**Product**
A six-axis industrial handling arm that rides along a linear floor track, for warehouses and machine shops. One arm tends a whole aisle of storage racks and machines in place of several fixed arms or a forklift.

**Volume and cost**
- 60 machines a year
- Factory cost: no more than €110,000 each, without control cabinet

**Work**
- Payload: 210 kg at the tool flange, gripper included
- Reach: at least 2.3 m from the arm's upright axis to the wrist centre
- Swing: at least 300°, to serve both sides of the aisle
- Track: 16 m nominal, with at least 12.5 m of usable travel
- Speeds: track 1 m/s; main arm axes 90°/s; wrist axes 120°/s
- Repeatability: 0.1 mm at the flange, with the carriage at rest

**Site**
- Indoors, dusty, three shifts, inside a safety fence
- Floor space for the fixed track: 18 m by 1.6 m
- Concrete floor, up to 5 mm high or low
- No single lift over 2 t; nothing rigid longer than 5 m, to pass the doors
- Fitters step on whatever stands out beside the track: each bracket takes 1 kN at its end without lasting bend

**Interfaces**
- Tool flange to ISO 9409-1-160-6-M10
- Supply: three-phase 380 V from a separate cabinet
- Two air lines and one signal socket on the arm for the gripper

**Safety and service**
- If the control fails at full speed, the carriage must stop on its own track without damage
- All axes hold their position when power is lost
- The wrist can be exchanged as a unit

## Design

**What the load asks for**

The payload weighs 2.06 kN. At worst it hangs 1.57 m out from the elbow, which makes 3.2 kN m; the links add about 1.1. The elbow drive must therefore hold 4.3 kN m all day. The moving mass is about 2,300 kg: arm 1,440, carriage and pedestal 650, payload 210.

**Where the elbow's motor goes**

The plain layout is a serial arm with its third motor and reducer at the elbow. These weigh 82 kg there, and the forearm's whole moment passes through the shoulder drive. That drive would hold more than 10 kN m.

I put both drives on the shoulder axis instead, one in each cheek of a U-shaped turret. The left one turns the lower arm. The right one turns a 400 mm crank, and a link rod carries its motion to an equal tail on the elbow. The forearm's moment goes straight to the turret, and both drives can be the same: a 24 N m motor on a 241:1 cycloidal reducer, rated 4.9 kN m.

The price is a limited elbow. Polyurethane pads stop the link 21° before its dead centres. There the peak of 12.25 kN m puts 12.25 / (0.4 × sin 21°) = 85 kN into the rod. The rod's bearing sits 25 mm outside its boss, so a 50 mm pin bends to about 175 MPa. I make the pins solid, in 42CrMo4.

**Balancing the lower arm**

Without help the shoulder would hold an estimated 6.4 kN m, over its 4.9. A larger reducer would break the pairing of the two drives. Two spring balancers pull from ears 280 mm above the shoulder to the elbow pins. At full forward lean they give 2 × 34 N/mm × 269 mm × 0.28 m = 5.1 kN m. The estimated worst hold drops to 2.8 kN m.

**Swing and wrist**

The swing drive carries no weight, only inertia, about 3,100 kg m² at full stretch. Its peak of 9.8 kN m gives 3.2 rad/s², so it reaches 120°/s in 0.7 s. A 40:104 spur stage and a hollow 79:1 reducer leave the middle free for the harness.

The three wrist motors sit behind the elbow. Two of them at the wrist would add 22 kg at 1.28 m, or 0.28 kN m, to an elbow drive with 0.6 in hand. They drive three tubes, one inside the other. The outer one ends in the roll reducer, and the other two run on through the forearm. The J5 and J6 tubes end in splines, so the wrist slides off whole. Their estimated whirling speeds are 6,800 and 4,100 rpm; they run at about 2,360 and 2,530.

The roll reducer's bearings take 7 kN m of tilt; the payload, 1.39 m away, puts 2.9 on them. With 10 N m motors, the wrist axes have 1,400, 1,380 and 780 N m. The payload at the flange asks 0.27 m × 2.06 kN = 560 of the first two.

**Driving a long track**

A ball screw is out: a 50 mm screw clamped at both ends over 14 m whirls at about 70 rpm, and a 40 mm lead needs 1,500 rpm for 1 m/s. I use a helical rack. The 24-tooth pinion moves the carriage 400 mm a turn, and a 10:1 gearbox gives 3.5 kN after losses. That is 1.5 m/s², so 1.25 m/s takes 0.8 s.

Six blocks run on two size 45 rails, 780 mm apart. With the arm stretched sideways, roughly 14 kN m tips the carriage. That puts about 6 kN on each block, plus 4 from weight, against a rating of 95.

**A bed that passes the door**

In one piece the welded bed would weigh about 3.6 t, and halves would be 8 m long. Four sections of 4 m weigh about 0.9 t each. Each is welded from hollow section and flat bar, stress relieved, and only then milled and ground on its seats. Rails and racks bridge the joints. The right rail and the rack lie against ground shoulders; the left rail is set parallel by gauge, which saves a second datum.

Sixty-four feet have levelling screws. Once the bed is level, a shim, nominally 8 mm, is picked for each, so the anchors clamp solid steel.

**Materials and processes at 60 a year**

The cost aim decides several things:
- Two motor frames serve all seven axes.
- Large links are sand-cast, because a die would never be paid off. Most get 1.5° of draft, cored rooms and small holes for screwing them down to mill.
- Bed and pedestal are sawn, cut and welded stock.
- The 14 fast spur gears are bought ground, since 840 a year don't justify a gear grinder.

Base, turret and lower arm are cast iron. Crank, rod and elbow housing are ductile iron, because they carry the rod's pull. Forearm and wrist are cast aluminium: in iron they would weigh 2.7 times as much, and the elbow drive can't spare it. Their main screws get reduced torque and threads about two diameters long. Shafts are turned from tempered 42CrMo4.

**Leads, air and grease**

The energy chain glides on itself in a tray at the right. Its 120 mm radius limits the leads to 14 mm, so each motor has its own. The harness rises through a lined pipe in the swing axis, and the wrist motors' branch runs inside the lower arm. Two air ports and a signal socket sit on the elbow. Each reducer takes fresh grease on one side and gives up the old on the other.

**Building and servicing it**

Sections are laid, dowelled, levelled and anchored, then get rails, racks and carriage. The arm is built aside: swing reducer and base, then lower arm and crank between the cheeks, then elbow, forearm and wrist. Link rod and balancers come last. Two M16 jack screws hold each balancer's piston out while its pins go in, and are needed again before a pin is drawn. A gauge pin or drilled marks set every axis in the parked pose.

**Check against the brief**

- Payload 210 kg: met at the flange. The elbow's reserve allows the load's centre only about 0.3 m beyond it.
- Reach: met, 0.31 + 1.02 + 1.30 = 2.63 m.
- Swing: met, 370°. It has no hard stop; the controller alone bounds it. If that fails, the arm tears its 400 V leads and air hoses, so a fixed, padded stop between base and turret must go in before release; it costs some range but can leave the 300° asked.
- Travel: met, 14.48 m between buffers and about 13.9 m between switches.
- Speeds: met by gearing, 1.25 m/s, 105°/s or more, and 140°/s or more, all below 4,500 motor rpm.
- Repeatability: to be tested.
- Floor space: met, 16.08 by 1.37 m.
- Dust and three shifts: to be tested. Sheet covers lie over rails and rack, and a pump oils the blocks and the pinion. The life of reducers and bearings isn't shown; it must be worked out from the buyer's duty cycle before release.
- Uneven floor: met, with shims of 3 to 13 mm.
- Lifts and lengths: met, about 1.4 t (the arm) and 4 m.
- Step on a bracket: met. The tray arm reaches about 140 MPa at its first row of threads, its gusset about 170 near the tip and a cover bracket about 190 at its bend, all under S235's yield of 235.
- Tool flange, supply, air and signal: met. The flange has six M10 threads on a 160 mm circle and a 200 mm spigot. The motors are wound for 326 V at 4,500 rpm, under the 380 supplied. Two 8 mm air lines and a signal socket end at the elbow.
- Runaway: not met yet, and to be tested. The switches trip about 275 mm before the buffers, and braking needs an estimated 275 too. If they fail, 1.8 kJ and the drive's push, 11 kN × 0.077 m = 0.85 kJ, meet two buffers of 1.1 kJ each. The trip cams clear the end plate by 87 mm of buffer stroke, of which at least 77 is used. Before release, longer buffers must go in that together take the 1.8 kJ and the drive's 11 kN over their own stroke, and the switches must trip earlier; both take from 1.4 m of spare travel. The model still has the shorter buffers and the later switch points, and it lacks the swing stop.
- Holding without power: every motor has a brake; to be tested under load.
- Wrist exchange: met. Twelve M10 screws hold it, its two drives part at the splines, and no lead runs into it.
- Cost: not costed, so the €110,000 is still open; parts and hours must be priced before release. Shared motors, sand castings, welded stock and bought gears serve it.

Weak spots remain. The track drive's 11 kN peak puts 700 N m on a gearbox rated 450, so its short-time rating must be confirmed or the drive limited. The crossed roller bearing between the shoulder hubs is bonded on one ring, which makes it slow to replace. The J6 reducer's input also takes a mitre gear's thrust, which its maker must confirm. The wrist axes turn one another, and the controller must correct for it.

design.py (build123d, millimetres) builds the pieces and their assembly, and ends with product, the parts list, where each made piece names the folder of its shop programs. Its other words: bodies: what moves as one, the first standing still; joins: how the copies of a body hold; joints: a tree, each at 0 in the pose drawn; flexible: thin and springy; stops: copies that meet at the end of a range; loops: pins that close a linkage; couples: gears, screws, belts and cables; followers: pushed along until they touch; springs: their two ends; cables: drawn only; order: each copy with the way it comes from, and how far; show: about six seconds of the product at work; stands: false if it is held, hung or bolted down; mounted: what a wall, door or bench holds; pushed: stays until it is moved on; yearly: how many are made in a year; spec: the ratings, loads, sizes and flows of such a product; drives: what moves each axis; tools: tool points with their payload; tolerances: datums, sizes and fits that matter, by piece. Part 1 of 6:

FILE: design.py
"""Six-axis parallel-link handling arm, 210 kg, on a 16 m rack-driven floor track."""

import functools
import math
from bisect import bisect
from collections import defaultdict
from itertools import accumulate, pairwise
from types import SimpleNamespace as Sizes
from typing import NamedTuple

from build123d import *


# ---- Bed: x across, y along, z from the floor ----
PRESS = 0.02  # interference of press fits
SLIP = 0.02  # play of turned pilots and pins, taken off the shaft
PILOT_PLAY = 0.03  # the same for large milled pilots
SEAT_PLAY = 0.02  # added to the milled seats of bought reducers
BOND = 0.1  # play of bearing rings that are bonded to milled seats
END = Sizes(half=455, ear=505, bottom=35, ear_top=200, top=315, t=25, bolt_x=482, bolt_z=(60, 120, 180), dowel_z=90)
BED = Sizes(section=4000, sections=4, start=END.t)
BED_END = BED.start + BED.sections * BED.section
BEAM = Sizes(w=120, h=160, wall=10, r=20, x=375, z=40)
BEAM_IN, BEAM_OUT, BEAM_TOP = BEAM.x - BEAM.w / 2, BEAM.x + BEAM.w / 2, BEAM.z + BEAM.h
CROSS = Sizes(w=100, h=80, wall=6, r=12, first=110, pitch=945, count=5)
DECK = Sizes(t=10, z=150)
DECK_PAD = Sizes(size=(130, 80), t=8, x=170, y=9700)  # a spirit level stands on it
TAB_T = 20
JOINER = Sizes(w=130, deep=50, h=40, wall=15, rib=12, r=7, x=190, bolt_z=21)
# A section is longer than the shop's table, so its seats are milled in two settings, a bar's length in each, and then ground through
SEAT_BAR = Sizes(length=2000, shoulder=5, relief=(4, 1))  # the seats are milled this deep into their bars after welding
RAIL_SEAT = Sizes(w=100, t=20, x=395)
RAIL = Sizes(w=45, h=38, waist=33, x=390, pitch=105, holes=38, sink=17, butt=1050)  # size 45 profile rail; butt: from a section's end
RAIL_LENGTHS = {"Short end rail": RAIL.butt, "Profile rail": BED.section, "End rail": BED.section - RAIL.butt}
RAIL_Z = BEAM_TOP + RAIL_SEAT.t
BLOCK = Sizes(w=86, h=70, gap=9.5, steel=129, length=171, holes=(60, 80), pitch=540)
RACK_SEAT = Sizes(w=90, t=50)
RACK = Sizes(module=5, length=2000, teeth=120, face=49, depth=39, pitch=125, holes=16, hole_x=-13, sink=13, dowel=(12, 60))
RACK_Z = DECK.z + RACK_SEAT.t
RACK_STEP = RACK.length / RACK.teeth
RACK_LINE = RACK.module - RACK.depth  # x of the pitch line
HELIX = math.degrees(math.acos(math.pi * RACK.module / RACK_STEP))
RIB = Sizes(t=2, top=28, foot=22, h=48, screw_x=15, screws=(100, 1000, 1900))  # folded cover over the rack
COVER = Sizes(t=2, out=453, inner=342, top=330, skirt=208, lip=10, lip_angle=35, pitch=1600, count=10, seam=1, screw_x=(357, 428))
HOLDER = Sizes(t=6, w=90, inner=346, screws=60, screw_z=12)  # cover bracket
FOOT = Sizes(first=110, pitch=540, count=8, inner=340, outer=540, half=70, t=20, level_x=514, anchor=(475, 46))
FLOOR_PLATE = Sizes(inner=385, outer=565, half=90, t=12, r=20)
FOOT_SHIM = Sizes(inner=390, outer=498, t=BEAM.z - FOOT.t - FLOOR_PLATE.t)
BUFFER = Sizes(w=80, length=100, under=23, over=33, x=392, z=285)
STRIKER_T = 12  # the plates that meet the buffers
SWITCH = Sizes(x=262, y=400, pad=10, pivot=40, lever=32, roller=16, lever_x=26)
TERMINALS = Sizes(y=8400, size=(300, 90, 100), pads=330, earth=250, entry=12)  # where the cabinet's cables arrive
LEAD_WAY = Sizes(d=16, y=290, z=171)  # the switches' leads run inside a beam
CAM = Sizes(w=20, length=400, h=16, ramp=28, inset=175, pitch=150)  # trips in braking distance of the buffers, and stays off the end plate while they give
TRACK_ZERO = Sizes(x=33, y=-420)  # the mastering pin drops through the carriage into the rack seat
DOWEL = Sizes(small=(10, 20), plate=(12, 40), large=(16, 40))  # the round ones to ISO 2338
DIAMOND = Sizes(play=0.1, land=0.2, waist=0.8)  # head of a dowel that works beside a pilot or a round dowel; land and waist in diameters
MASTER_PIN = 8  # the gauge pin that sets an axis to the parked pose

# ---- Chain tray ----
TRAY = Sizes(inner=620, outer=800, z=160, h=90, toe=42, t=2.5, screw=32, first=540, pitch=1225, arms=13, lap=10)
TRAY_ARM = Sizes(w=40, h=15)
TRAY_PAD = Sizes(half=45, bottom=80, top=168, t=10, flange=8, holes=(66, 50), hole_z=125)
GUSSET = Sizes(length=170, h=50, t=5)
# The trough is 5 wider than the chain and as high as both its runs; at the near stop the loop's centre is still 60 inside it.
CHAIN = Sizes(w=170, h=45, band=16, pitch=91, bar=4, bar_in=2, notch=8, radius=120, loop_y=7670, fall=1900, rise=2300, fixed_arm=6, end_z=500, end_t=5, screws=50)
CHAIN_X = (TRAY.inner + TRAY.outer) / 2
GLIDE = Sizes(t=2, r=2.5, wall=4, web=23)  # carries the chain's upper run beyond the fixed end
CHAIN_ARM = Sizes(w=60, h=30, wall=5, r=7.5, earth_x=590)

# ---- Carriage: y from the J1 axis ----
ROBOT_Y = 14780
CARRIAGE = Sizes(half=330, front=-500, back=800, t=35)
CARRIAGE_MID = (CARRIAGE.front + CARRIAGE.back) / 2
CARRIAGE_Z = RAIL_Z + BLOCK.h  # top of plate and blocks
WING = Sizes(inner=258, outer=435, t=20, rib=(12, 5), bolt_x=295, pitch=240, bolts=6, dowels=960, clip_x=320)
PEDESTAL = Sizes(side=480, wall=12, h=330, foot=(508, 640), foot_t=22, top=690, top_t=37, vent=200, bolts=(140, 564))
ARM_Z = CARRIAGE_Z + PEDESTAL.foot_t + PEDESTAL.h + PEDESTAL.top_t
PINION = Sizes(teeth=24, face=46, bore=40, key=(12, 3.3), lift=3)
FELT = Sizes(teeth=17, face=36, bore=16)
PINION_R, FELT_R = (teeth * RACK_STEP / 2 / math.pi for teeth in (PINION.teeth, FELT.teeth))
DRIVE_X, DRIVE_Y = RACK_LINE - PINION_R, 560
GEARBOX = Sizes(square=142, pilot=130, circle=165, length=185, out=105, ratio=10)
ADAPTER = Sizes(size=(260, 170), t=20, bolts=(216, 120), hole=150)
PUMP_AT, DISTRIBUTOR_AT = (160, 720), (-20, 760)

# ---- Arm: axes and pose ----
J2_OUT, J2_UP, LOWER_ARM, ELBOW_UP, FOREARM, HAND = 312, 780, 1075, 225, 1280, 270
LEVER = 400  # crank and elbow tail
LEAN, CRANK_UP, DROOP, BEND = 65, 3, 8, 82  # degrees, as parked

# ---- Arm: castings ----
DRAFT = 1.5
BASE = Sizes(side=670, r=60, t=34, skirt=(520, 150), neck=(400, 195), h=165, wall=16, roof=32, bolts=(290, 215), rib=26, box=(380, 160), box_y=380, window=(330, 100), window_z=82)
SPOUT = Sizes(x=80, y=-262, z=68, half=22, thread=16)  # two bosses on the base's front, where J1's spent grease comes out
UNION_H, UNION_R = 20, 52  # hoses lead it there from under the reducer
TURRET = Sizes(z=280, floor=312, half=238, back=250, nose=485, bib=490, inner=200, cheek=270, face=315, ring=220, seat=192, hump=(152, 362), cavity=(272, 343), motor_z=397)
# A collar over the reducer's screws, and a buttress from each cheek down to it, spread the arm's overturning moment
COLLAR = Sizes(inner=180, outer=210, top=390, r=8, edge=5, ramp=(-190, -35))
HEEL = Sizes(x=219, half=15, back=140, wide=72, top=(-54, 610), r=12, pocket=(42, 118, 316, 368), pocket_x=196)
APRON = Sizes(r=220, half=95, z=210)
CABLE_PORT = Sizes(y=-95, z=480, d=40)
EAR = Sizes(up=280, r=55, face=290)
HUB = Sizes(r=122, face=160, right=90, room=100, spigot_room=42, window=(125, 125), window_at=(-38, -32))
HUB_FLAT = Sizes(y=110, x=36, r=12)  # the link rod passes the hub here while its stop pad gives
ARM_ROWS = [(0, -150, 84, 108), (150, -146, 84, 104), (300, -132, 84, 90), (470, -122, 90, 83), (640, -148, 146, 80), (760, -162, 162, 78), (920, -163, 163, 76), (1075, -160, 160, 72)]  # along, left, right, half depth
ARM_WALL = 13
FORK = Sizes(gap=105, crotch=715, r=85, face=170, port=70, port_x=-55, shim=1)
CRANK = Sizes(inner=95, mid=125, web=22, tip=50, bearing=104)
PRESSER = Sizes(d=220, bore=164, t=12.5, circle=198, screws=12, grip=0.05)  # clamps the crossed roller bearing's split outer ring
ROD_X, EYE_D, EYE_W, EYE_NECK = 60, 110, 40, 90
EYE_ROOM = 5  # between the sweep of the link rod's eye and the turret's hump
PIVOT = Sizes(d=40, deep=26, off=25, head=(50, 6))  # off: from a boss to the middle of its bearing
# The link rod's 85 kN at J3's peak bend these solid pins to 175 MPa and press the iron with 150
LINK_PIN = Sizes(d=50, boss=70, flange=84, t=6, circle=67, screw=12)
TIE = Sizes(d=16, length=710, bore=25, pilot=44, nose=55, spacer=58)  # the rod through both elbow pins
STOP_PAD = Sizes(d=40, t=10, stud=8, deep=10)
J2_STOP = Sizes(start=145, end=215, half=30, face=194, pad=172, r=184, lug=24, lug_face=156, angles=(86.5, -92.5), arc=20)  # a degree past each end of the range
LINK_STOP = Sizes(x=52, face=82, along=372)  # the link rod's eyes meet it 21 degrees before the dead centres
ZERO = Sizes(j1=(30, 222), shoulder=200, deep=12, mark=(3, 1.5))  # holes for the gauge pin at J1 to J3, marks at J4 to J6
DRUM = Sizes(back=-125, nose=110, nose_r=112, throat=56, rim=185, r=168, room=152, bore=310, hub=78, half=100, tail=26, plate=20, bolts=340)
TUBE = Sizes(start=200, end=840, flange=22, front=196, circle=172, pilot=120, wall=10, web=770, web_hole=50, washer=2)  # the forearm
TUBE_ROWS = [(122, 222), (122, 275), (86, 500), (75, 650), (75, 818)]  # radius, along
WRIST = Sizes(gap=100, seat=120, floor=123, rim=160, front=(134, 118), rear=(82, 66), neck=72, room=56, cover=12, boss=(226, 4), gasket=1)
HEAD = Sizes(r=116, half=96, neck=86, flange=96, face=185, room=100, throat=73, web=124, seat=50, floor=14)

# ---- Arm: balancers ----
BARREL = Sizes(d=219, wall=4.75, start=150, end=678, cap=20, spigot=30, rod=40, piston=20, home=185, bush=(50, 30), vents=84)  # honed from tube 219 x 5
BAND = Sizes(w=9.7, t=2.5, play=0.1)  # guides the piston
# Two nested springs of 34 N/mm together, wound opposite ways and shot-peened: 75 to 450 MPa over the stroke
SPRINGS = {"Balancer spring": Sizes(wire=19, outer=205, coils=9.5, step=0), "Inner balancer spring": Sizes(wire=15, outer=161, coils=12, step=4)}
JACK = Sizes(d=16, circle=132, sunk=14)  # threads in the dome for the two screws that hold the piston out while a balancer is fitted
PRELOAD = 45

LARGE = Sizes(square=176, corner=233, body=170, pilot=114.3, circle=200, bolt=12, flange=18, shaft=35, out=79, key=(10, 3.3), stator=170, brake=225, length=262, cap=110, rotor=90)
SMALL = Sizes(square=130, corner=165, body=124, pilot=110, circle=145, bolt=8, flange=12, shaft=24, out=55, key=(8, 3.3), stator=130, brake=175, length=210, cap=90, rotor=64)
# face_seal: bore of the O-ring between carrier and link; it lies outside the holes that pass through a carrier, and inside those through the base's roof
J1_RV = Sizes(body=355, rim=410, flange=(85, 115), length=123, bolts=(384, 16, 12), carrier=300, inner=(240, 12, 16), pilot=140, sleeve=130, ratio=79, face_seal=205)
J2_RV = Sizes(body=280, rim=325, flange=(90, 120), length=130, bolts=(304, 16, 12), carrier=245, inner=(200, 12, 16), pilot=150, sleeve=56, ratio=241, face_seal=224)
J4_RV = Sizes(body=245, rim=293, flange=(66, 90), length=100, bolts=(270, 16, 10), carrier=215, inner=(176, 12, 12), pilot=130, sleeve=84, ratio=81, face_seal=200)
J5_RV = Sizes(body=198, rim=230, flange=(70, 82), length=90, bolts=(214, 16, 8), carrier=178, inner=(150, 8, 12), pilot=100, sleeve=44, ratio=101, face_seal=168)
J6_RV = Sizes(body=156, rim=190, flange=(52, 64), length=70, bolts=(174, 12, 8), carrier=140, inner=(122, 6, 10), pilot=70, sleeve=36, ratio=69)
TRUNNION_SEAT = Sizes(body=156, rim=190, bolts=(174, 12, 8))
J1_GEARS = Sizes(module=2.5, pinion=40, wheel=104, face=20, z=319, angle=124, bore=84, circle=108)
PIPE = Sizes(d=75, bore=67, top=368)
LINER = Sizes(bore=61, play=0.4, flange=83, mouth=10)  # lines the pipe from each end, and rounds its mouths
ELBOW_GEARS = Sizes(module=2, centres=105, face=10, length={4: 19, 5: 19, 6: 27}, wheel={4: 72, 5: 67, 6: 62}, z={4: -60, 5: -81, 6: -102}, angle={4: 270, 5: 150, 6: 30})
WRIST_GEARS = Sizes(module=2.5, wheel=44, idler=64, face=15, x=142, hub=(34, 27))
IDLER_BACK = WRIST_GEARS.module * (WRIST_GEARS.wheel + WRIST_GEARS.idler) / 2
CROSS_BACK = 2 * IDLER_BACK
APEX = FOREARM - CROSS_BACK  # where the mitre gears in the wrist's neck meet
BIG_MITRE = Sizes(module=3, teeth=30, face=14, hub=52, toe=37, back=64, bore=20)
NECK_MITRE = Sizes(**{**vars(BIG_MITRE), "hub": 66, "bore": 50})
SMALL_MITRE = Sizes(module=2.5, teeth=20, face=10, hub=36, toe=20, back=47, bore=20)
SHAFTS = {4: Sizes(d=60, bore=44, front=56, end=138), 5: Sizes(d=35, bore=22), 6: Sizes(d=20)}  # under the elbow's wheels
# Tubes join these to the wrist's own shafts by splines, so that the wrist comes off as a unit. They whirl at 6,800 and 4,100 rpm, and run at 2,360 and 2,530.
DRIVE_TUBES = {5: Sizes(d=40, teeth=33, rear=-48, front=128, play=1), 6: Sizes(d=28, teeth=18, rear=-8, front=166, play=0.4)}  # where the splines start: z, and behind the apex; end play of the front one
SPLINE = Sizes(module=1, length=20, relief=12, nose=3, backlash=0.02, tip=0.1)  # 20 degree flanks, for the shop has no 30 degree hob
CARTRIDGE = Sizes(start=66, far=112, end=132, d=100, flange=124, circle=112)
RING_FIT = 0.012  # of the one ring of a small ball bearing that is pressed; it takes 0.010 of a C3 clearance of 0.013 to 0.028
RING_SLIDE = 0.01  # play of the other ring
SEAT = 20 + RING_FIT  # m5, of gears and bearings on the wrist's shafts
KEY = Sizes(w=6, length=25, short=16, sunk=3.5, hub=(6, 2.8))
GRUB = Sizes(d=5, length=8)  # set screw in a gear's hub
SHAFT_CLIP = Sizes(d=19, w=1.3, t=1.2, b=2.6, hole=2, gap=3.6)  # DIN 471 20 x 1.2 and its groove
SLEEVE_CLIP = Sizes(d=52, w=2.15, t=2, b=5.4, hole=2.5, gap=6)  # DIN 471 55 x 2
EYE_CLIP = Sizes(d=83.5, w=2.65, t=2.5, b=7, hole=3, gap=10)  # DIN 472 80 x 2.5
NECK_CLIP = Sizes(d=103.5, w=3.15, t=3, b=8.4, hole=3.5, gap=12)  # DIN 472 100 x 3
SQUEEZE = 0.2  # share by which O-rings and gaskets are pressed
O_RING = Sizes(cord=2, groove=(2 * (1 - SQUEEZE), 2.65), face_groove=2.5)
O_RINGS = {"Large motor": 120, "Small motor": 115, "Shoulder cover": 335, "Motor plate": 313}  # bores of those that lie in a face
SUMP = Sizes(d=40, off=25, deep=20, drilling=14)  # where spent grease leaves a carrier's bore
SEAL_PLATE = Sizes(d=228, z=221, t=8, port_z=216)  # shuts the J4 reducer's room in the forearm
PLUG = Sizes(d=7, length=7.5)  # expander plug that shuts a fixture hole
# Rubber-lined clamps, each as wide as its bundle packs: all fifteen leads, the wrist's nine, and the two of a large motor
TRUNK_CLAMP = Sizes(d=43, t=2.5, w=15, screw=6, off=34, y=215)
CLAMP = Sizes(d=30, t=2.5, w=15, screw=6, off=27, turret=(-38, -290), elbow=(-333, -130))
LEAD_CLAMP = Sizes(d=21, t=2.5, w=15, screw=6, off=21, at={"J1": (14, 190, 0), "J2": (-184, -12, 0), "J3": (184, -12, 180)})  # x, y, and the way of the foot
TUBE_CLIP = Sizes(d=8.5, t=1.5, w=12, screw=5, off=12)
BEARINGS = {"6004": (20, 42, 12), "6012": (60, 95, 18), "6014": (70, 110, 20), "6305": (25, 62, 17), "3211": (55, 100, 33.3), "6807": (35, 47, 7), "6904": (20, 37, 9), "22208": (40, 80, 23), "RB12025": (120, 180, 25), "HK2016": (20, 26, 16)}
LIP_SEALS = {5: (40, 47, 4), 6: (20, 26, 4)}  # on the J5 and J6 shafts; they keep the elbow's grease out of the forearm
TAPER = Sizes(bore=50, outer=90, width=24.75, back=90, cone=23)  # 32210
TOOL = Sizes(d=240, skirt=207, circle=160, spigot=200, recess=100)  # ISO 9409-1-160-6-M10
PANEL = Sizes(size=(370, 140), t=4, power=((90, -25), (90, 25)), encoder=(-8, 0), battery_x=-80, round_at=(-146, 32), air=((-146, 0), (-146, -32)))
BOARD = Sizes(size=(90, 80), t=1.6, holes=(80, 70), stand=10, plugs_x=28, pitch=8, plugs=7, inlet=2.5)  # inlet: the pitch of the battery's JST XH plug

PITCH = {3: 0.5, 4: 0.7, 5: 0.8, 6: 1, 8: 1.25, 10: 1.5, 12: 1.75, 16: 2, 20: 2.5}
CLEAR = {3: 3.4, 4: 4.5, 5: 5.5, 6: 6.6, 8: 9, 10: 11, 12: 13.5, 16: 17.5, 20: 22}
CAP_HEAD = {3: (5.5, 2.5), 4: (7, 3), 5: (8.5, 4), 6: (10, 5), 8: (13, 6), 10: (16, 8), 12: (18, 10), 16: (24, 14), 20: (30, 17)}  # head, key


# ======== Features that many pieces share ========

RISING = (Align.CENTER, Align.CENTER, Align.MIN)
HANGING = (Align.CENTER, Align.CENTER, Align.MAX)
SIDES = (-1, 1)
SLOPE = math.tan(math.radians(DRAFT))


def polar(radius, angle, centre=(0, 0)):
    return (centre[0] + radius * math.cos(math.radians(angle)), centre[1] + radius * math.sin(math.radians(angle)))


def circle_of(diameter, count, first=0.0, centre=(0, 0)):
    return [polar(diameter / 2, first + 360 * k / count, centre) for k in range(count)]


def corners(across, along, centre=(0, 0)):
    return [(centre[0] + i * across / 2, centre[1] + j * along / 2) for i in SIDES for j in SIDES]


def row(pitch, count, middle=0.0):
    return [middle + (k - (count - 1) / 2) * pitch for k in range(count)]


def level(z, facing=1):
    """A face square to z. Facing down, its x runs the other way and its y stays."""
    return Plane((0, 0, z), x_dir=(facing, 0, 0), z_dir=(0, 0, facing))


def flank(x, y=0.0, z=0.0, facing=None):
    """A face square to x that looks away from the middle, its y along the piece's z."""
    facing = facing or math.copysign(1, x)
    return Plane((x, y, z), x_dir=(0, facing, 0), z_dir=(facing, 0, 0))


class Holes(NamedTuple):
    """Like holes in one face. Steps run inward from the mouth: (diameter, depth, lead-in chamfer)."""

    at: Plane
    spots: list
    steps: list
    thread: int = 0
    cone: float = 1.0  # depth of a chamfer to its width
    ream: bool = False
    blind: bool = False

    def seats(self, lift=0.0):
        return [self.at.location * Pos(x, y, lift) for x, y in self.spots]

    def threads(self):
        ends = zip(self.seats(), self.seats(-self.steps[0][1]))
        return [{"male": False, "d": self.thread, "pitch": PITCH[self.thread], "from": a.position, "to": b.position} for a, b in ends]


def holes(at, spots, *steps, thread=0):
    return Holes(at, list(spots), [(*step, 0)[:3] for step in steps], thread)


def bore(at, *steps, thread=0):
    return holes(at, [(0, 0)], *steps, thread=thread)


def tapped(at, spots, size, depth, blind=True):
    core = [(size - PITCH[size], depth + 3 * PITCH[size])] if blind else []
    return holes(at, spots, (size, depth), *core, thread=size)


def reamed(at, spots, d, depth, tight=False, blind=True):
    """Holes for dowels and gauge pins; a dowel stays in the tight one."""
    return Holes(at, list(spots), [(d - PRESS * tight, depth, 0)], ream=True, blind=blind)


def dowel_seat(at, spots, dowel=DOWEL.small, tight=True):
    return reamed(at, spots, dowel[0], dowel[1] / 2 + 1, tight)


def revolved(points, radius=0.0, rounded=()):
    """A solid about z through (r, z) points, of which some are rounded."""
    with BuildPart() as solid:
        with BuildSketch(Plane.XZ) as half:
            Polygon(*points, align=None)
            if rounded:
                fillet([v for v in half.vertices() if any(math.dist((v.X, v.Y), p) < 0.01 for p in rounded)], radius)
        revolve(axis=Axis.Z)
    return solid.part


def drill(*patterns):
    """Cuts hole patterns into the piece being built."""
    for pattern in patterns:
        points, top = [(0, 0)], 0
        for d, depth, lead in pattern.steps:
            points += [(d / 2 + lead, -top)] * bool(lead) + [(d / 2, -top - lead * pattern.cone), (d / 2, -depth)]
            top = depth
        tool = revolved(list(dict.fromkeys((round(r, 6), z) for r, z in [*points, (0, -top)])))
        with Locations(*pattern.seats()):
            add(tool, mode=Mode.SUBTRACT)


def belt(*circles):
    """The face inside a belt laid anticlockwise round (x, y, r) circles; a negative r is a hollow."""
    runs = []
    for (x0, y0, r0), (x1, y1, r1) in pairwise([*circles, circles[0]]):
        way = math.atan2(y1 - y0, x1 - x0) - math.asin((r1 - r0) / math.hypot(x1 - x0, y1 - y0))
        out = Vector(math.sin(way), -math.cos(way))
        runs.append((Vector(x0, y0) + out * r0, Vector(x1, y1) + out * r1))
    with BuildSketch() as face:
        with BuildLine():
            for (a, b), (c, _) in pairwise([*runs, runs[0]]):
                Line(a, b)
                if (c - b).length > 0.001:
                    TangentArc(b, c, tangent=b - a)
        make_face()
    return face.sketch


def oblong(x0, x1, y0, y1, r=0.0):
    return belt((x0 + r, y0 + r, r), (x1 - r, y0 + r, r), (x1 - r, y1 - r, r), (x0 + r, y1 - r, r))


def centred(across, along, r=0.0):
    return oblong(-across / 2, across / 2, -along / 2, along / 2, r)


def plate(outline, thickness, *patterns):
    with BuildPart() as piece:
        with BuildSketch():
            add(outline)
        extrude(amount=thickness)
        drill(*patterns)
    return piece.part


def box_tube(size, length, *patterns):
    """A hollow section along y, lying on z = 0."""
    with BuildPart() as tube:
        with BuildSketch(Plane.XZ), Locations((0, size.h / 2)):
            RectangleRounded(size.w, size.h, size.r)
            RectangleRounded(size.w - 2 * size.wall, size.h - 2 * size.wall, size.r - size.wall, mode=Mode.SUBTRACT)
        extrude(amount=-length)
        drill(*patterns)
    return tube.part


class Fold(NamedTuple):
    """Sheet folded along y: (x, z) corners of its middle line, thickness, inside radius, length."""

    line: list
    t: float
    r: float
    length: float


def folded(fold, *patterns):
    with BuildPart() as sheet:
        with BuildSketch(Plane.XZ):
            with BuildLine():
                FilletPolyline(*fold.line, radius=fold.r + fold.t / 2)
            trace(line_width=fold.t)
        extrude(amount=fold.length, dir=(0, 1, 0))
        drill(*patterns)
    return sheet.part


def profile(start, *steps, edge=0.5, hollow=False):
    """(r, z) points from z = start through (diameter, end) or (diameter, end, end diameter) steps, corners chamfered."""
    sense, points, z = -1 if hollow else 1, [], start
    radii = [(step[0] / 2, step[-1 if len(step) > 2 else 0] / 2) for step in steps]
    for k, ((r0, r1), step) in enumerate(zip(radii, steps)):
        first = r0 == r1 and (k == 0 or sense * (r0 - radii[k - 1][1]) > edge)
        last = r0 == r1 and (k == len(steps) - 1 or sense * (r1 - radii[k + 1][0]) > edge)
        points += [(r0 - sense * edge, z), (r0, z + edge)] if first else [(r0, z)]
        z = step[1]
        points += [(r1, z - edge), (r1 - sense * edge, z)] if last else [(r1, z)]
    return list(dict.fromkeys(points))


class Round(NamedTuple):
    """A turned shape: its outer profile, its bore's, and (diameter, start, width) grooves in the outside."""

    outside: list
    inside: list = ()
    grooves: list = ()


def turned(shape, *patterns):
    inside = shape.inside or [(0, shape.outside[0][1]), (0, shape.outside[-1][1])]
    with BuildPart() as piece:
        add(revolved([*shape.outside, *reversed(inside)]))
        for d, z, width in shape.grooves:
            add(turned(ring(d + 6, d, z, z + width, 0)), mode=Mode.SUBTRACT)
        drill(*patterns)
    return piece.part


def ring(outer, inner, start, end, edge=0.5):
    return Round(profile(start, (outer, end), edge=edge), profile(start, (inner, end), edge=edge, hollow=True))


def face_groove(d):
    middle = d + O_RING.cord
    return turned(ring(middle + O_RING.face_groove, middle - O_RING.face_groove, -O_RING.groove[0], 0, 0))


def cut_seal_grooves(grooves):
    """Cuts a groove into a face round each seat, for the O-ring named."""
    for name, seats in grooves.items():
        groove = face_groove(O_RINGS[name])
        with Locations(*seats):
            add(groove, mode=Mode.SUBTRACT)


def grub_tap(hub, shaft, z):
    """The thread for a set screw, a quarter turn from the keyway."""
    return tapped(Plane((0, hub / 2, z), x_dir=(1, 0, 0), z_dir=(0, 1, 0)), [(0, 0)], GRUB.d, (hub - shaft) / 2 + 1, blind=False)


def hub_keyway(d, key, start, end):
    """Cuts a keyway toward +x in a bore; key: width, depth."""
    with Locations((0, 0, start)):
        Box(d / 2 + key[1], key[0], end - start, align=(Align.MIN, Align.CENTER, Align.MIN), mode=Mode.SUBTRACT)


def key_length(d):
    return KEY.length if d < 30 else KEY.short


def keyed_shaft(shape, keys, spline=None):
    """A shaft with a keyway toward +x at each (diameter, z); spline: its teeth and the z where they start."""
    with BuildPart() as shaft:
        add(turned(shape))
        for d, z in keys:
            with BuildSketch(flank(d / 2 - KEY.sunk, 0, z)):
                SlotOverall(key_length(d), KEY.w, rotation=90)
            extrude(amount=KEY.w, mode=Mode.SUBTRACT)
        if spline:
            with BuildSketch(level(spline[1])):
                Circle(SPLINE.module * spline[0])
                add(toothed(SPLINE.module, spline[0], SPLINE.backlash), mode=Mode.SUBTRACT)
            extrude(amount=SPLINE.length, mode=Mode.SUBTRACT)
    return shaft.part


def spline_socket(teeth):
    """The corners of the broach for a splined bore."""
    side = [(r, half) for r, half in tooth_flank(SPLINE.module, teeth, -SPLINE.backlash) if r > SPLINE.module * (teeth / 2 - 0.5)]
    side.append((side[-1][0] + SPLINE.tip, side[-1][1]))
    return [polar(r, 360 * k / teeth + hand * half) for k in range(teeth) for hand in SIDES for r, half in side[::-hand]]


def tooth_flank(module, teeth, backlash, helix=0.0):
    """Radius and half tooth angle along an involute flank, root to tip; 20 degree pressure angle."""
    lean = math.cos(math.radians(helix))
    r, angle = module * teeth / 2 / lean, math.atan(math.tan(math.radians(20)) / lean)
    base, root, tip = r * math.cos(angle), r - 1.25 * module, r + module
    half = math.pi / 2 / teeth - backlash / 2 / r + math.tan(angle) - angle
    corner = math.pi * r / 2 / teeth + backlash / 2 - (r - root) * math.tan(angle)  # of the hob; rounded, it sweeps the root's fillet
    sweep = (r - root) / math.tan(angle)
    side = [(math.hypot(root, x), math.pi / teeth - math.atan(x / root) + (x - corner * (1 - 0.35 * (1 - x / sweep) ** 2)) / r) for x in (0, 0.4 * sweep, 0.7 * sweep)]
    start = math.hypot(root, sweep)
    rolls = [math.acos(min(base / (start + (tip - start) * k / 4), 1)) for k in range(5)]
    side += [(base / math.cos(roll), half - math.tan(roll) + roll) for roll in rolls]
    return [(radius, math.degrees(turn)) for radius, turn in side]


def toothed(module, teeth, backlash, helix=0.0):
    """A gear's section, with a tooth on +x."""
    side, step = tooth_flank(module, teeth, backlash, helix), 360 / teeth
    edges = []
    for k in range(teeth):
        up = [Vector(polar(r, k * step - a)) for r, a in side]
        down = [Vector(polar(r, k * step + a)) for r, a in reversed(side)]
        after = polar(side[0][0], (k + 1) * step - side[0][1])
        edges += [Edge.make_spline(up), Edge.make_line(up[-1], down[0]), Edge.make_spline(down), Edge.make_line(down[-1], after)]
    return Face(Wire(edges))


class Gear(NamedTuple):
    """Teeth from z = 0 to face on a turned blank; key: width and depth of the keyway."""

    module: float
    teeth: int
    face: float
    blank: Round
    bore: float
    key: tuple = ()
    helix: float = 0.0
    taps: tuple = ()

    @property
    def backlash(self):
        return 0.04 * self.module

    @property
    def twist(self):
        return math.degrees(2 * self.face * math.sin(math.radians(self.helix)) / self.module / self.teeth)


def keyed_gear(module, teeth, face, shaft, key, hub=None, helix=0.0):
    """A gear for a keyed shaft; hub, which has a set screw: its diameter and the length in all."""
    tip = module * (teeth / math.cos(math.radians(helix)) + 2)
    outside = [(tip / 2, 0), (tip / 2, face)] + (profile(face, hub)[2:] if hub else [])
    outside[2:2] = [(hub[0] / 2, face)] if hub else []
    taps = [grub_tap(hub[0], shaft, hub[1] - min(15, (hub[1] - face) / 2))] if hub else []
    return Gear(module, teeth, face, Round(outside, profile(0, (shaft, outside[-1][1]), hollow=True)), shaft, key, helix, taps)


def geared(gear, *patterns):
    section = toothed(gear.module, gear.teeth, gear.backlash, gear.helix)
    tip = max(r for r, _ in gear.blank.outside)
    start, end = gear.blank.inside[0][1], gear.blank.inside[-1][1]
    with BuildPart() as wheel:
        if gear.helix:
            add(Solid.extrude_linear_with_rotation(section, (0, 0, 0), (0, 0, gear.face), gear.twist))
        else:
            extrude(section, amount=gear.face)
        if end - start > gear.face:
            add(turned(Round([(min(r, tip - 3 * gear.module), z) for r, z in gear.blank.outside])))
        add(turned(Round(gear.blank.inside)), mode=Mode.SUBTRACT)
        if gear.key:
            hub_keyway(gear.bore, gear.key, start, end)
        drill(*gear.taps, *patterns)
    return wheel.part


def slab(at, outline, half, edge=0.0):
    """A cast web, drafted both ways from its middle plane, with rounded edges."""
    with BuildPart() as web:
        with BuildSketch():
            add(outline)
        extrude(amount=half, taper=DRAFT)
        if edge:
            fillet(web.edges().group_by(Axis.Z)[-1], edge)
        mirror(about=Plane.XY)
    return at.location * web.part


def boss(at, r, start, end, edge=4.0, parting=None):
    """A cast boss along the plane's z, with rounded rims; drafted from the parting, where one crosses it."""
    shrink = [0, 0] if parting is None else [abs(z - parting) * SLOPE for z in (start, end)]
    rims = [(r - shrink[0], start), (r - shrink[1], end)]
    middle = [(r, parting)] if parting is not None and start < parting < end else []
    return at.location * revolved([(0, start), rims[0], *middle, rims[1], (0, end)], edge, rims if edge else ())


# ======== Bed ========

# A whole rail and a whole rack bridge each joint of the bed and of the seat bars; the two rails' butts are staggered.
RAIL_HOLES = row(RAIL.pitch, RAIL.holes, BED.section / 2)
RACK_HOLES = row(RACK.pitch, RACK.holes, RACK.length / 2)
RACK_DOWELS = row(2 * RACK.pitch, 2, RACK.length / 2)
RACK_STARTS = range(0, BED.section, RACK.length)
SEAT_HOLES = sorted((RAIL.butt + y) % BED.section for y in RAIL_HOLES)
SEAT_EDGE_HOLES = [y for middle in range(0, SEAT_BAR.length, COVER.pitch // 2) for y in row(HOLDER.screws, 2, middle) if y > 0]
RAIL_SHOULDER = RAIL.x + RAIL.w / 2 - RAIL_SEAT.x
RACK_SEAT_TOP = level(RACK_SEAT.t + SEAT_BAR.shoulder)
RACK_SEAT_HOLES = [
    tapped(level(RACK_SEAT.t), [(RACK.hole_x, y) for y in RACK_HOLES], 12, 24),
    reamed(level(RACK_SEAT.t), [(RACK.hole_x, y) for y in RACK_DOWELS], RACK.dowel[0], 21, tight=True),
    tapped(RACK_SEAT_TOP, [(RIB.screw_x, y) for y in RIB.screws], 5, 12),
    reamed(RACK_SEAT_TOP, [(TRACK_ZERO.x, (ROBOT_Y + TRACK_ZERO.y - BED.start) % SEAT_BAR.length)], MASTER_PIN, 12),
]
DECK_W = BEAM_IN - RACK_SEAT.w / 2
LEAD_HOLES = [
    bore(face, (LEAD_WAY.d, BEAM.wall, 1.5))
    for y in (LEAD_WAY.y, BED.section - LEAD_WAY.y)
    for face in (flank(-BEAM.w / 2, y, LEAD_WAY.z - BEAM.z), Plane((0, y, 0), z_dir=(0, 0, -1)))
]


def make_side_beam():
    return box_tube(BEAM, BED.section, *LEAD_HOLES)


def make_cross_member():
    return box_tube(CROSS, 2 * BEAM_IN)


def seat_bar(size, shoulder, *patterns):
    """A bar with a seat milled along it; a shoulder beside the seat is the datum for the right rail or the rack."""
    with BuildPart() as bar:
        extrude(oblong(-size.w / 2, size.w / 2, 0, SEAT_BAR.length), amount=size.t)
        if shoulder is not None:
            extrude(oblong(shoulder, size.w / 2, 0, SEAT_BAR.length), amount=size.t + SEAT_BAR.shoulder)
            with BuildSketch(level(size.t)):  # the grinding wheel runs out in this groove
                add(oblong(shoulder - SEAT_BAR.relief[0], shoulder, 0, SEAT_BAR.length))
            extrude(amount=-SEAT_BAR.relief[1], mode=Mode.SUBTRACT)
        drill(*patterns)
    return bar.part


def rail_seat_taps(mirrored):
    """For the rail, and in the outer edge for the cover brackets, which a section's second bar has mirrored."""
    rail = [y % SEAT_BAR.length for y in SEAT_HOLES if (y > SEAT_BAR.length) == mirrored]
    edge = [SEAT_BAR.length - y if mirrored else y for y in SEAT_EDGE_HOLES]
    return [tapped(level(RAIL_SEAT.t), [(RAIL.x - RAIL_SEAT.x, y) for y in rail], 12, RAIL_SEAT.t, blind=False), tapped(flank(RAIL_SEAT.w / 2), [(y, HOLDER.screw_z) for y in edge], 6, 14)]


def make_rail_seat(mirrored=False):
    return seat_bar(RAIL_SEAT, RAIL_SHOULDER, *rail_seat_taps(mirrored))


def make_plain_rail_seat(mirrored=False):
    """Under the left rail, which has no shoulder: it is set parallel to the right one."""
    return seat_bar(RAIL_SEAT, None, *rail_seat_taps(mirrored))


def make_rack_seat():
    return seat_bar(RACK_SEAT, 0, *RACK_SEAT_HOLES)


def make_deck_panel():
    return plate(oblong(-DECK_W / 2, DECK_W / 2, 0, BED.section), DECK.t)


def make_deck_pad():
    return plate(centred(*DECK_PAD.size, 5), DECK_PAD.t)


TAB_HOLES = holes(level(TAB_T), [(END.bolt_x, z) for z in END.bolt_z], (CLEAR[16], TAB_T))
TAB_DOWEL = reamed(level(TAB_T), [(END.bolt_x, END.dowel_z)], DOWEL.large[0], TAB_T, tight=True, blind=False)
END_HOLES = holes(level(END.t), [(side * END.bolt_x, z) for side in SIDES for z in END.bolt_z], (CLEAR[16], END.t))
BUFFER_HOLES = holes(level(END.t), [(side * BUFFER.x, BUFFER.z) for side in SIDES], (CLEAR[20], END.t, 9))


def make_corner_tab():
    return plate(belt((BEAM_OUT, END.bottom, 0), (END.ear - 4, END.bottom + 4, 4), (END.ear - 4, END.ear_top - 4, 4), (BEAM_OUT, END.ear_top, 0)), TAB_T, TAB_HOLES, TAB_DOWEL)


def make_end_plate():
    r = 4
    right = [(END.ear - r, END.bottom + r, r), (END.ear - r, END.ear_top - r, r), (END.half + r, END.ear_top + r, -r), (END.half - r, END.top - r, r)]
    return plate(belt(*right, *[(-x, z, radius) for x, z, radius in reversed(right)]), END.t, END_HOLES, BUFFER_HOLES)


JOINER_BAY = (JOINER.w - 3 * JOINER.rib) / 2
JOINER_BAYS = row(JOINER_BAY + JOINER.rib, 2)
JOINER_HOLES = holes(Plane.XZ, [(x, JOINER.bolt_z) for x in JOINER_BAYS], (CLEAR[12], JOINER.wall))


def make_joining_bracket():
    """A wall with three ribs, welded on the deck at a section's end."""
    with BuildPart() as bracket:
        with BuildSketch(Plane.YZ):
            Polygon((0, 0), (JOINER.deep, 0), (JOINER.wall, JOINER.h), (0, JOINER.h), align=None)
        extrude(amount=JOINER.w / 2, both=True)
        with BuildSketch():
            for x in JOINER_BAYS:
                add(oblong(x - JOINER_BAY / 2, x + JOINER_BAY / 2, JOINER.wall, 2 * JOINER.deep, JOINER.r))
        extrude(amount=JOINER.h, mode=Mode.SUBTRACT)
        drill(JOINER_HOLES)
    return bracket.part


ANCHOR_SPOTS = [(FOOT.anchor[0], side * FOOT.anchor[1]) for side in SIDES]
LUG_HOLES = holes(level(FOOT.t), ANCHOR_SPOTS, (18, FOOT.t))
LUG_TAP = tapped(level(FOOT.t), [(FOOT.level_x, 0)], 20, FOOT.t, blind=False)


def make_foot_lug():
    nose = [(FOOT.outer - 40, side * (FOOT.half - 40), 40) for side in SIDES]
    return plate(belt((FOOT.inner, -FOOT.half, 0), *nose, (FOOT.inner, FOOT.half, 0)), FOOT.t, LUG_HOLES, LUG_TAP)


def make_floor_plate():
    size = FLOOR_PLATE
    return plate(oblong(size.inner, size.outer, -size.half, size.half, size.r), size.t, holes(level(size.t), ANCHOR_SPOTS, (18, size.t)))


def make_foot_shim():
    """Its thickness is picked to the gap once the bed is level, so that beam and anchors bear on solid steel."""
    size = FOOT_SHIM
    return plate(oblong(size.inner, size.outer, -FOOT.half, FOOT.half, 5), size.t, holes(level(size.t), ANCHOR_SPOTS, (17, size.t)))


COVER_MID = (COVER.out - COVER.t / 2, COVER.top - COVER.t / 2)
COVER_LINE = [(COVER_MID[0], COVER.skirt), COVER_MID, (COVER.inner, COVER_MID[1]), polar(COVER.lip, 180 + COVER.lip_angle, (COVER.inner, COVER_MID[1]))]
COVER_ROWS = [*row(HOLDER.screws, 2, COVER.pitch / 2), COVER.pitch - HOLDER.screws / 2]
COVER_FOLD = {side: Fold([(side * x, z) for x, z in COVER_LINE], COVER.t, COVER.t, COVER.pitch - COVER.seam) for side in SIDES}
COVER_HOLES = {side: holes(level(COVER.top), [(side * x, y) for x in COVER.screw_x for y in COVER_ROWS], (6, COVER.t)) for side in SIDES}
HOLDER_MID = (COVER.out - COVER.t - HOLDER.t / 2, COVER.top - COVER.t - HOLDER.t / 2)
HOLDER_FOLD = Fold([(HOLDER_MID[0], BEAM_TOP + 2), HOLDER_MID, (HOLDER.inner, HOLDER_MID[1])], HOLDER.t, HOLDER.t, HOLDER.w)
HOLDER_SCREW_Y = row(HOLDER.screws, 2, HOLDER.w / 2)
HOLDER_TAPS = tapped(level(COVER.top - COVER.t), [(x, y) for x in COVER.screw_x for y in HOLDER_SCREW_Y], 5, HOLDER.t, blind=False)
HOLDER_SINKS = holes(flank(COVER.out - COVER.t), [(y, BEAM_TOP + HOLDER.screw_z) for y in HOLDER_SCREW_Y], (CLEAR[6], HOLDER.t, 3.5))
RIB_FOLD = Fold([(RIB.foot, RIB.t / 2), (RIB.t, RIB.t / 2), (RIB.t, RIB.h - RIB.t / 2), (RIB.t - RIB.top, RIB.h - RIB.t / 2)], RIB.t, RIB.t, RACK.length - 1)
RIB_HOLES = holes(level(RIB.t), [(RIB.screw_x, y) for y in RIB.screws], (6, RIB.t))


def make_left_rail_cover():
    return folded(COVER_FOLD[-1], COVER_HOLES[-1])


def make_right_rail_cover():
    return folded(COVER_FOLD[1], COVER_HOLES[1])


def make_cover_bracket():
    return folded(HOLDER_FOLD, HOLDER_TAPS, HOLDER_SINKS)


def make_rack_cover():
    return folded(RIB_FOLD, RIB_HOLES)


SWITCH_TAPS = tapped(level(SWITCH.pad), [(0, y) for y in row(56, 2)], 5, SWITCH.pad, blind=False)
CAM_HOLES = holes(Plane((0, -CAM.h, CAM.w / 2), x_dir=(1, 0, 0), z_dir=(0, -1, 0)), [(x, 0) for x in row(CAM.pitch, 3)], (CLEAR[6], CAM.h, 3.5))


def make_switch_pad():
    return plate(centred(50, 80, 3), SWITCH.pad, SWITCH_TAPS)


def make_trip_cam():
    end, flat = CAM.length / 2, CAM.length / 2 - CAM.ramp
    return plate(belt((-end, 0, 0), (-end, -2, 0), (-flat, -CAM.h, 0), (flat, -CAM.h, 0), (end, -2, 0), (end, 0, 0)), CAM.w, CAM_HOLES)


# ======== Chain tray ========

TRAY_ROOT = BEAM_OUT + TRAY_PAD.t + TRAY_PAD.flange
PAD_SPOTS = corners(*TRAY_PAD.holes, (0, TRAY_PAD.hole_z))
PAD_TAPS = tapped(level(TRAY_PAD.t), PAD_SPOTS, 8, TRAY_PAD.t, blind=False)
TRAY_SCREW_X = (TRAY.inner + TRAY.screw, TRAY.outer - TRAY.screw)
CHAIN_SCREW_X = row(CHAIN.screws, 2, CHAIN_X)
TRAY_ARM_SPOTS = [(y, x - TRAY_ROOT) for x in TRAY_SCREW_X for y in row(TRAY.lap, 3)] + [(0, x - TRAY_ROOT) for x in CHAIN_SCREW_X]
TRAY_ARM_TAPS = tapped(level(TRAY_ARM.h), TRAY_ARM_SPOTS, 5, 10)
CHAIN_ARM_TAPS = tapped(level(CHAIN_ARM.h), [(0, x - PEDESTAL.side / 2) for x in (CHAIN_ARM.earth_x, *CHAIN_SCREW_X)], 5, CHAIN_ARM.wall, blind=False)
TRAY_FOLD = Fold([(TRAY.toe, TRAY.t / 2), (TRAY.t / 2, TRAY.t / 2), (TRAY.t / 2, TRAY.h)], TRAY.t, TRAY.t, 2 * TRAY.pitch)
TRAY_HOLES = holes(level(TRAY.t), [(TRAY.screw, y) for y in row(TRAY.pitch - TRAY.lap, 3, TRAY.pitch)], (6, TRAY.t))
GLIDE_LEVELS = (TRAY.t + CHAIN.h - GLIDE.t / 2, TRAY.t + GLIDE.t / 2)
GLIDE_FOLD = Fold([(GLIDE.wall, GLIDE_LEVELS[0]), *((GLIDE.web, z) for z in GLIDE_LEVELS), (TRAY.toe, GLIDE_LEVELS[1])], GLIDE.t, GLIDE.r, TRAY_FOLD.length - 1)
GLIDE_HOLES = holes(level(TRAY.t + GLIDE.t), TRAY_HOLES.spots, (6, GLIDE.t))


def make_tray_pad():
    return plate(oblong(-TRAY_PAD.half, TRAY_PAD.half, TRAY_PAD.bottom, TRAY_PAD.top, 3), TRAY_PAD.t, PAD_TAPS)


def make_tray_flange():
    t = TRAY_PAD.flange
    return plate(oblong(-TRAY_PAD.half, TRAY_PAD.half, TRAY_PAD.bottom, TRAY_PAD.top, 3), t, holes(level(t), PAD_SPOTS, (CLEAR[8], t)))


def make_tray_arm():
    return plate(oblong(-TRAY_ARM.w / 2, TRAY_ARM.w / 2, 0, TRAY.outer - TRAY_ROOT), TRAY_ARM.h, TRAY_ARM_TAPS)


def make_gusset():
    return plate(belt((0, 0, 0), (0, -GUSSET.h, 0), (8, -GUSSET.h, 0), (GUSSET.length, -6, 0), (GUSSET.length, 0, 0)), GUSSET.t)


def make_tray_side():
    return folded(TRAY_FOLD, TRAY_HOLES)


def make_glide_rail():
    return folded(GLIDE_FOLD, GLIDE_HOLES)


def make_chain_arm():
    return box_tube(CHAIN_ARM, TRAY.outer - PEDESTAL.side / 2, CHAIN_ARM_TAPS)


# ======== Carriage and pedestal ========

BLOCK_Y = row(BLOCK.pitch, 3)
WING_SPOTS = [(WING.bolt_x, y) for y in row(WING.pitch, WING.bolts)]
WING_HOLES = holes(level(WING.t), WING_SPOTS, (CLEAR[16], WING.t))
WING_BLOCK_HOLES = holes(level(WING.t), [spot for y in BLOCK_Y for spot in corners(*BLOCK.holes, (RAIL.x, y))], (CLEAR[10], WING.t))
WING_OIL_HOLES = holes(level(WING.t), [(RAIL.x, y) for y in row(BLOCK.pitch, 2)], (CLEAR[16], WING.t))
WING_CLIP_TAPS = tapped(level(WING.t), [(WING.clip_x, y + TUBE_CLIP.off) for _, y in WING_OIL_HOLES.spots], TUBE_CLIP.screw, 12)
WING_HALF = CARRIAGE.back - CARRIAGE_MID
WING_DOWELS = reamed(level(WING.t), [(WING.clip_x - 8, y) for y in row(WING.dowels, 2)], DOWEL.plate[0], WING.t, blind=False)
WING_DATUM = RAIL.x - BLOCK.w / 2  # the guide blocks are pushed against a rib
PEDESTAL_SPOTS = [(x, y) for x in row(PEDESTAL.bolts[0], 4) for y in row(PEDESTAL.bolts[1], 2)]
PEDESTAL_HOLES = holes(level(PEDESTAL.foot_t), PEDESTAL_SPOTS, (CLEAR[20], PEDESTAL.foot_t))
PEDESTAL_DOWELS = reamed(level(PEDESTAL.foot_t), [(0, y) for y in row(PEDESTAL.bolts[1], 2)], DOWEL.plate[0], PEDESTAL.foot_t, blind=False)

BASE_SPOTS = corners(2 * BASE.bolts[0], 2 * BASE.bolts[1]) + corners(2 * BASE.bolts[1], 2 * BASE.bolts[0])
TOP_TAPS = tapped(level(PEDESTAL.top_t), BASE_SPOTS, 20, PEDESTAL.top_t, blind=False)
TOP_DOWELS = dowel_seat(level(PEDESTAL.top_t), [(side * BASE.bolts[0], 0) for side in SIDES], DOWEL.large)
FELT_Y = DRIVE_Y + PINION_R + FELT_R
CAM_X, CAM_Y = SWITCH.x + SWITCH.lever_x, (CARRIAGE.front + CAM.inset, CARRIAGE.back - CAM.inset)
PUMP_SPOTS, DISTRIBUTOR_SPOTS = [(x, 0) for x in row(136, 2)], [(x, 0) for x in row(84, 2)]
CARRIAGE_TAPS = [
    tapped(level(CARRIAGE.t), [(side * x, y + CARRIAGE_MID) for side in SIDES for x, y in WING_SPOTS], 16, CARRIAGE.t, blind=False),
    tapped(level(CARRIAGE.t), PEDESTAL_SPOTS, 20, CARRIAGE.t, blind=False),
    tapped(level(CARRIAGE.t), [*corners(*ADAPTER.bolts, (DRIVE_X, DRIVE_Y)), (DRIVE_X, FELT_Y)], 12, CARRIAGE.t, blind=False),
    tapped(level(CARRIAGE.t), [(PUMP_AT[0] + x, PUMP_AT[1]) for x, _ in PUMP_SPOTS] + [(DISTRIBUTOR_AT[0] + x, DISTRIBUTOR_AT[1]) for x, _ in DISTRIBUTOR_SPOTS], 6, 14),
    tapped(level(0, -1), [(-CAM_X, y + step) for y in CAM_Y for step, _ in CAM_HOLES.spots], 6, 14),
]
CARRIAGE_DOWELS = dowel_seat(level(CARRIAGE.t), PEDESTAL_DOWELS.spots, DOWEL.plate)
CARRIAGE_WING_DOWELS = dowel_seat(level(CARRIAGE.t), [(side * x, y + CARRIAGE_MID) for side in SIDES for x, y in WING_DOWELS.spots], DOWEL.plate)
CARRIAGE_ZERO = reamed(level(CARRIAGE.t), [(TRACK_ZERO.x, TRACK_ZERO.y)], MASTER_PIN, CARRIAGE.t, blind=False)
ADAPTER_BORE = bore(level(ADAPTER.t), (GEARBOX.pilot, ADAPTER.t, 1))
ADAPTER_HOLES = holes(level(ADAPTER.t), corners(*ADAPTER.bolts), (14.5, ADAPTER.t))  # wide, to set the mesh
ADAPTER_SINKS = holes(level(0, -1), circle_of(GEARBOX.circle, 4, 45), (18, 11), (CLEAR[10], ADAPTER.t))
TRACK_PINION = keyed_gear(RACK.module, PINION.teeth, PINION.face, PINION.bore, PINION.key, helix=HELIX)


def make_carriage_plate():
    opening = holes(level(CARRIAGE.t), [(DRIVE_X, DRIVE_Y)], (ADAPTER.hole, CARRIAGE.t))
    return plate(oblong(-CARRIAGE.half, CARRIAGE.half, CARRIAGE.front, CARRIAGE.back, 10), CARRIAGE.t, opening, *CARRIAGE_TAPS, CARRIAGE_WING_DOWELS, CARRIAGE_DOWELS, CARRIAGE_ZERO)


def wing_outline():
    return oblong(WING.inner, WING.outer, -WING_HALF, WING_HALF, 3)


def make_side_bracket():
    with BuildPart() as bracket:
        extrude(wing_outline(), amount=WING.t)
        extrude(oblong(WING_DATUM - WING.rib[0], WING_DATUM, -WING_HALF, WING_HALF), amount=-WING.rib[1])
        drill(WING_HOLES, WING_BLOCK_HOLES, WING_OIL_HOLES, WING_CLIP_TAPS, WING_DOWELS)
    return bracket.part


def buffer_face():
    return oblong(-BUFFER.w / 2, BUFFER.w / 2, -BUFFER.under, BUFFER.over, 8)


def make_striker():
    return plate(buffer_face(), STRIKER_T)


def make_pedestal_foot():
    t = PEDESTAL.foot_t
    return plate(centred(*PEDESTAL.foot, 10), t, PEDESTAL_HOLES, PEDESTAL_DOWELS, bore(level(t), (PEDESTAL.vent, t)))


def make_pedestal_wall():
    return plate(oblong(-PEDESTAL.side / 2, PEDESTAL.side / 2 - PEDESTAL.wall, 0, PEDESTAL.h), PEDESTAL.wall)


def make_pedestal_top():
    t = PEDESTAL.top_t
    return plate(centred(PEDESTAL.top, PEDESTAL.top, 20), t, TOP_TAPS, TOP_DOWELS, bore(level(t), (PEDESTAL.vent, t)))


def make_gearbox_flange():
    return plate(centred(*ADAPTER.size, 10), ADAPTER.t, ADAPTER_BORE, ADAPTER_HOLES, ADAPTER_SINKS)


def make_track_pinion():
    """It runs at 1.25 m/s; its flanks stay as hobbed and hardened, for the shop has no gear grinder."""
    return geared(TRACK_PINION)


# ======== Arm: faces that motors, reducers and pivots meet ========


def case_spots(reducer):
    return circle_of(*reducer.bolts[:2], 180 / reducer.bolts[1])


def carrier_spots(reducer):
    return circle_of(*reducer.inner[:2], 180 / reducer.inner[1])


def motor_spots(motor, centre=(0, 0), turn=0):
    return circle_of(motor.circle, 4, 45 + turn, centre)


def carrier_seat(at, reducer, depth):
    return [bore(at, (reducer.pilot, 6, 1)), tapped(at, carrier_spots(reducer), reducer.inner[2], depth)]


def clocking(at, circle, tight=True):
    """The hole for the diamond dowel that clocks a flange, between two of its screws."""
    return dowel_seat(at, [(circle / 2, 0)], tight=tight)


def round_face(centre, r, way):
    """A plane that touches a round, on the side toward way."""
    return Plane(Vector(centre) + Vector(way) * r, z_dir=way)


def zero_mark(at):
    """It stands in line with its mate across a joint as the robot is parked."""
    return bore(at, ZERO.mark)._replace(blind=True)


def pad_tap(at):
    return tapped(at, [(0, 0)], STOP_PAD.stud, STOP_PAD.deep)


def fixture_holes(at, spots, through, sunk=0.0):
    """Holes by which a casting is screwed down for milling, sunk where the cutter passes over the heads."""
    steps = [(sunk, 6, 0), (PLUG.d, through, (sunk - PLUG.d) / 2)] if sunk else [(PLUG.d, through, 0)]
    return Holes(at, spots, steps, cone=0.6)


def grease_ports(at, inlet, outlet, wall):
    """Threads for the nipple, and for a plug that vents or empties the same room; that one stays shut while grease is pumped through the reducer."""
    return [tapped(at, [inlet], 6, wall, blind=False), tapped(at, [outlet], 10, wall, blind=False)]


def radial_port(at, r, angle, size, length):
    """A drilling in a plane, from a round toward its centre, with a thread at its mouth."""
    mouth = round_face(at.origin, r, at.from_local_coords(polar(1, angle)) - at.origin)
    return bore(mouth, (size, size + 3), (size - PITCH[size], length), thread=size)


def carrier_outlet(at, r, angle):
    """A sump under a carrier's bore and its drilling to a plug in the hub, so that fresh grease pushes the old right through the reducer."""
    return [holes(at, [polar(SUMP.off, angle)], (SUMP.d, SUMP.deep)), radial_port(at.offset(-SUMP.drilling), r, angle, 10, r - SUMP.off - SUMP.d / 2 + 3)]


def pivot_seat(at):
    return [bore(at, (PIVOT.d, PIVOT.deep, 1)), tapped(at.offset(-PIVOT.deep), [(0, 0)], 16, 26)]


def link_pin_seat(at):
    """The bore right through a boss, and the threads in its far face for the pin's flange."""
    far = Plane(at.location * level(-LINK_PIN.boss, -1).location)
    return [bore(far, (LINK_PIN.d, LINK_PIN.boss, 1)), tapped(far, circle_of(LINK_PIN.circle, 4), 6, 13)]


def eye_bore(y=0.0):
    """The seat of a pivot bearing in an eye that lies flat, with its shoulder below."""
    _, outer, width = BEARINGS["22208"]
    return holes(level(EYE_W / 2), [(0, y)], (outer, (EYE_W + width) / 2, 0.5), (outer - 7, EYE_W))


EYE_HALF = BEARINGS["22208"][2] / 2


def cut_eye(y=0.0):
    drill(eye_bore(y))
    with Locations((0, y, EYE_HALF)):
        Cylinder(EYE_CLIP.d / 2, EYE_CLIP.w, align=RISING, mode=Mode.SUBTRACT)


# ======== Base: on the J1 axis, z from the pedestal ========

BASE_ROOF = BASE.h - BASE.roof
PANEL_FACE = Plane((0, BASE.box_y, BASE.window_z), x_dir=(1, 0, 0), z_dir=(0, 1, 0))
PANEL_SPOTS = [(x, y) for x in row(174, 3) for y in row(122, 2)]
BASE_TOP = [bore(level(BASE.h), (J1_RV.pilot, 6, 1), (PIPE.d, BASE.roof, 1)), holes(level(BASE.t), BASE_SPOTS, (42, 2), (CLEAR[20], BASE.t))]
BASE_UNDER = holes(level(BASE_ROOF, -1), carrier_spots(J1_RV), (30, 2), (CLEAR[16], BASE.roof))
BASE_FIXTURE = fixture_holes(level(BASE.h), circle_of(176, 8), BASE.roof, sunk=22)
BASE_UNIONS = tapped(level(BASE_ROOF, -1), [polar(UNION_R, 270 - side * 30) for side in SIDES], 10, BASE.roof - 6, blind=False)
BASE_SPOUTS = holes(Plane.XZ.offset(-SPOUT.y), [(side * SPOUT.x, SPOUT.z) for side in SIDES], (16, SPOUT.thread + 3), (14, 44), thread=16)
BASE_CLAMP_TAP = tapped(level(BASE.window_z + BASE.window[1] / 2, -1), [(TRUNK_CLAMP.off, TRUNK_CLAMP.y)], TRUNK_CLAMP.screw, 14)
BASE_PANEL_TAPS = tapped(PANEL_FACE, PANEL_SPOTS, 6, 14)
BASE_PINS = [clocking(level(BASE.h), J1_RV.inner[0]), dowel_seat(level(0, -1), TOP_DOWELS.spots, DOWEL.large, False), reamed(level(BASE.box[1]), [ZERO.j1], MASTER_PIN, ZERO.deep)]
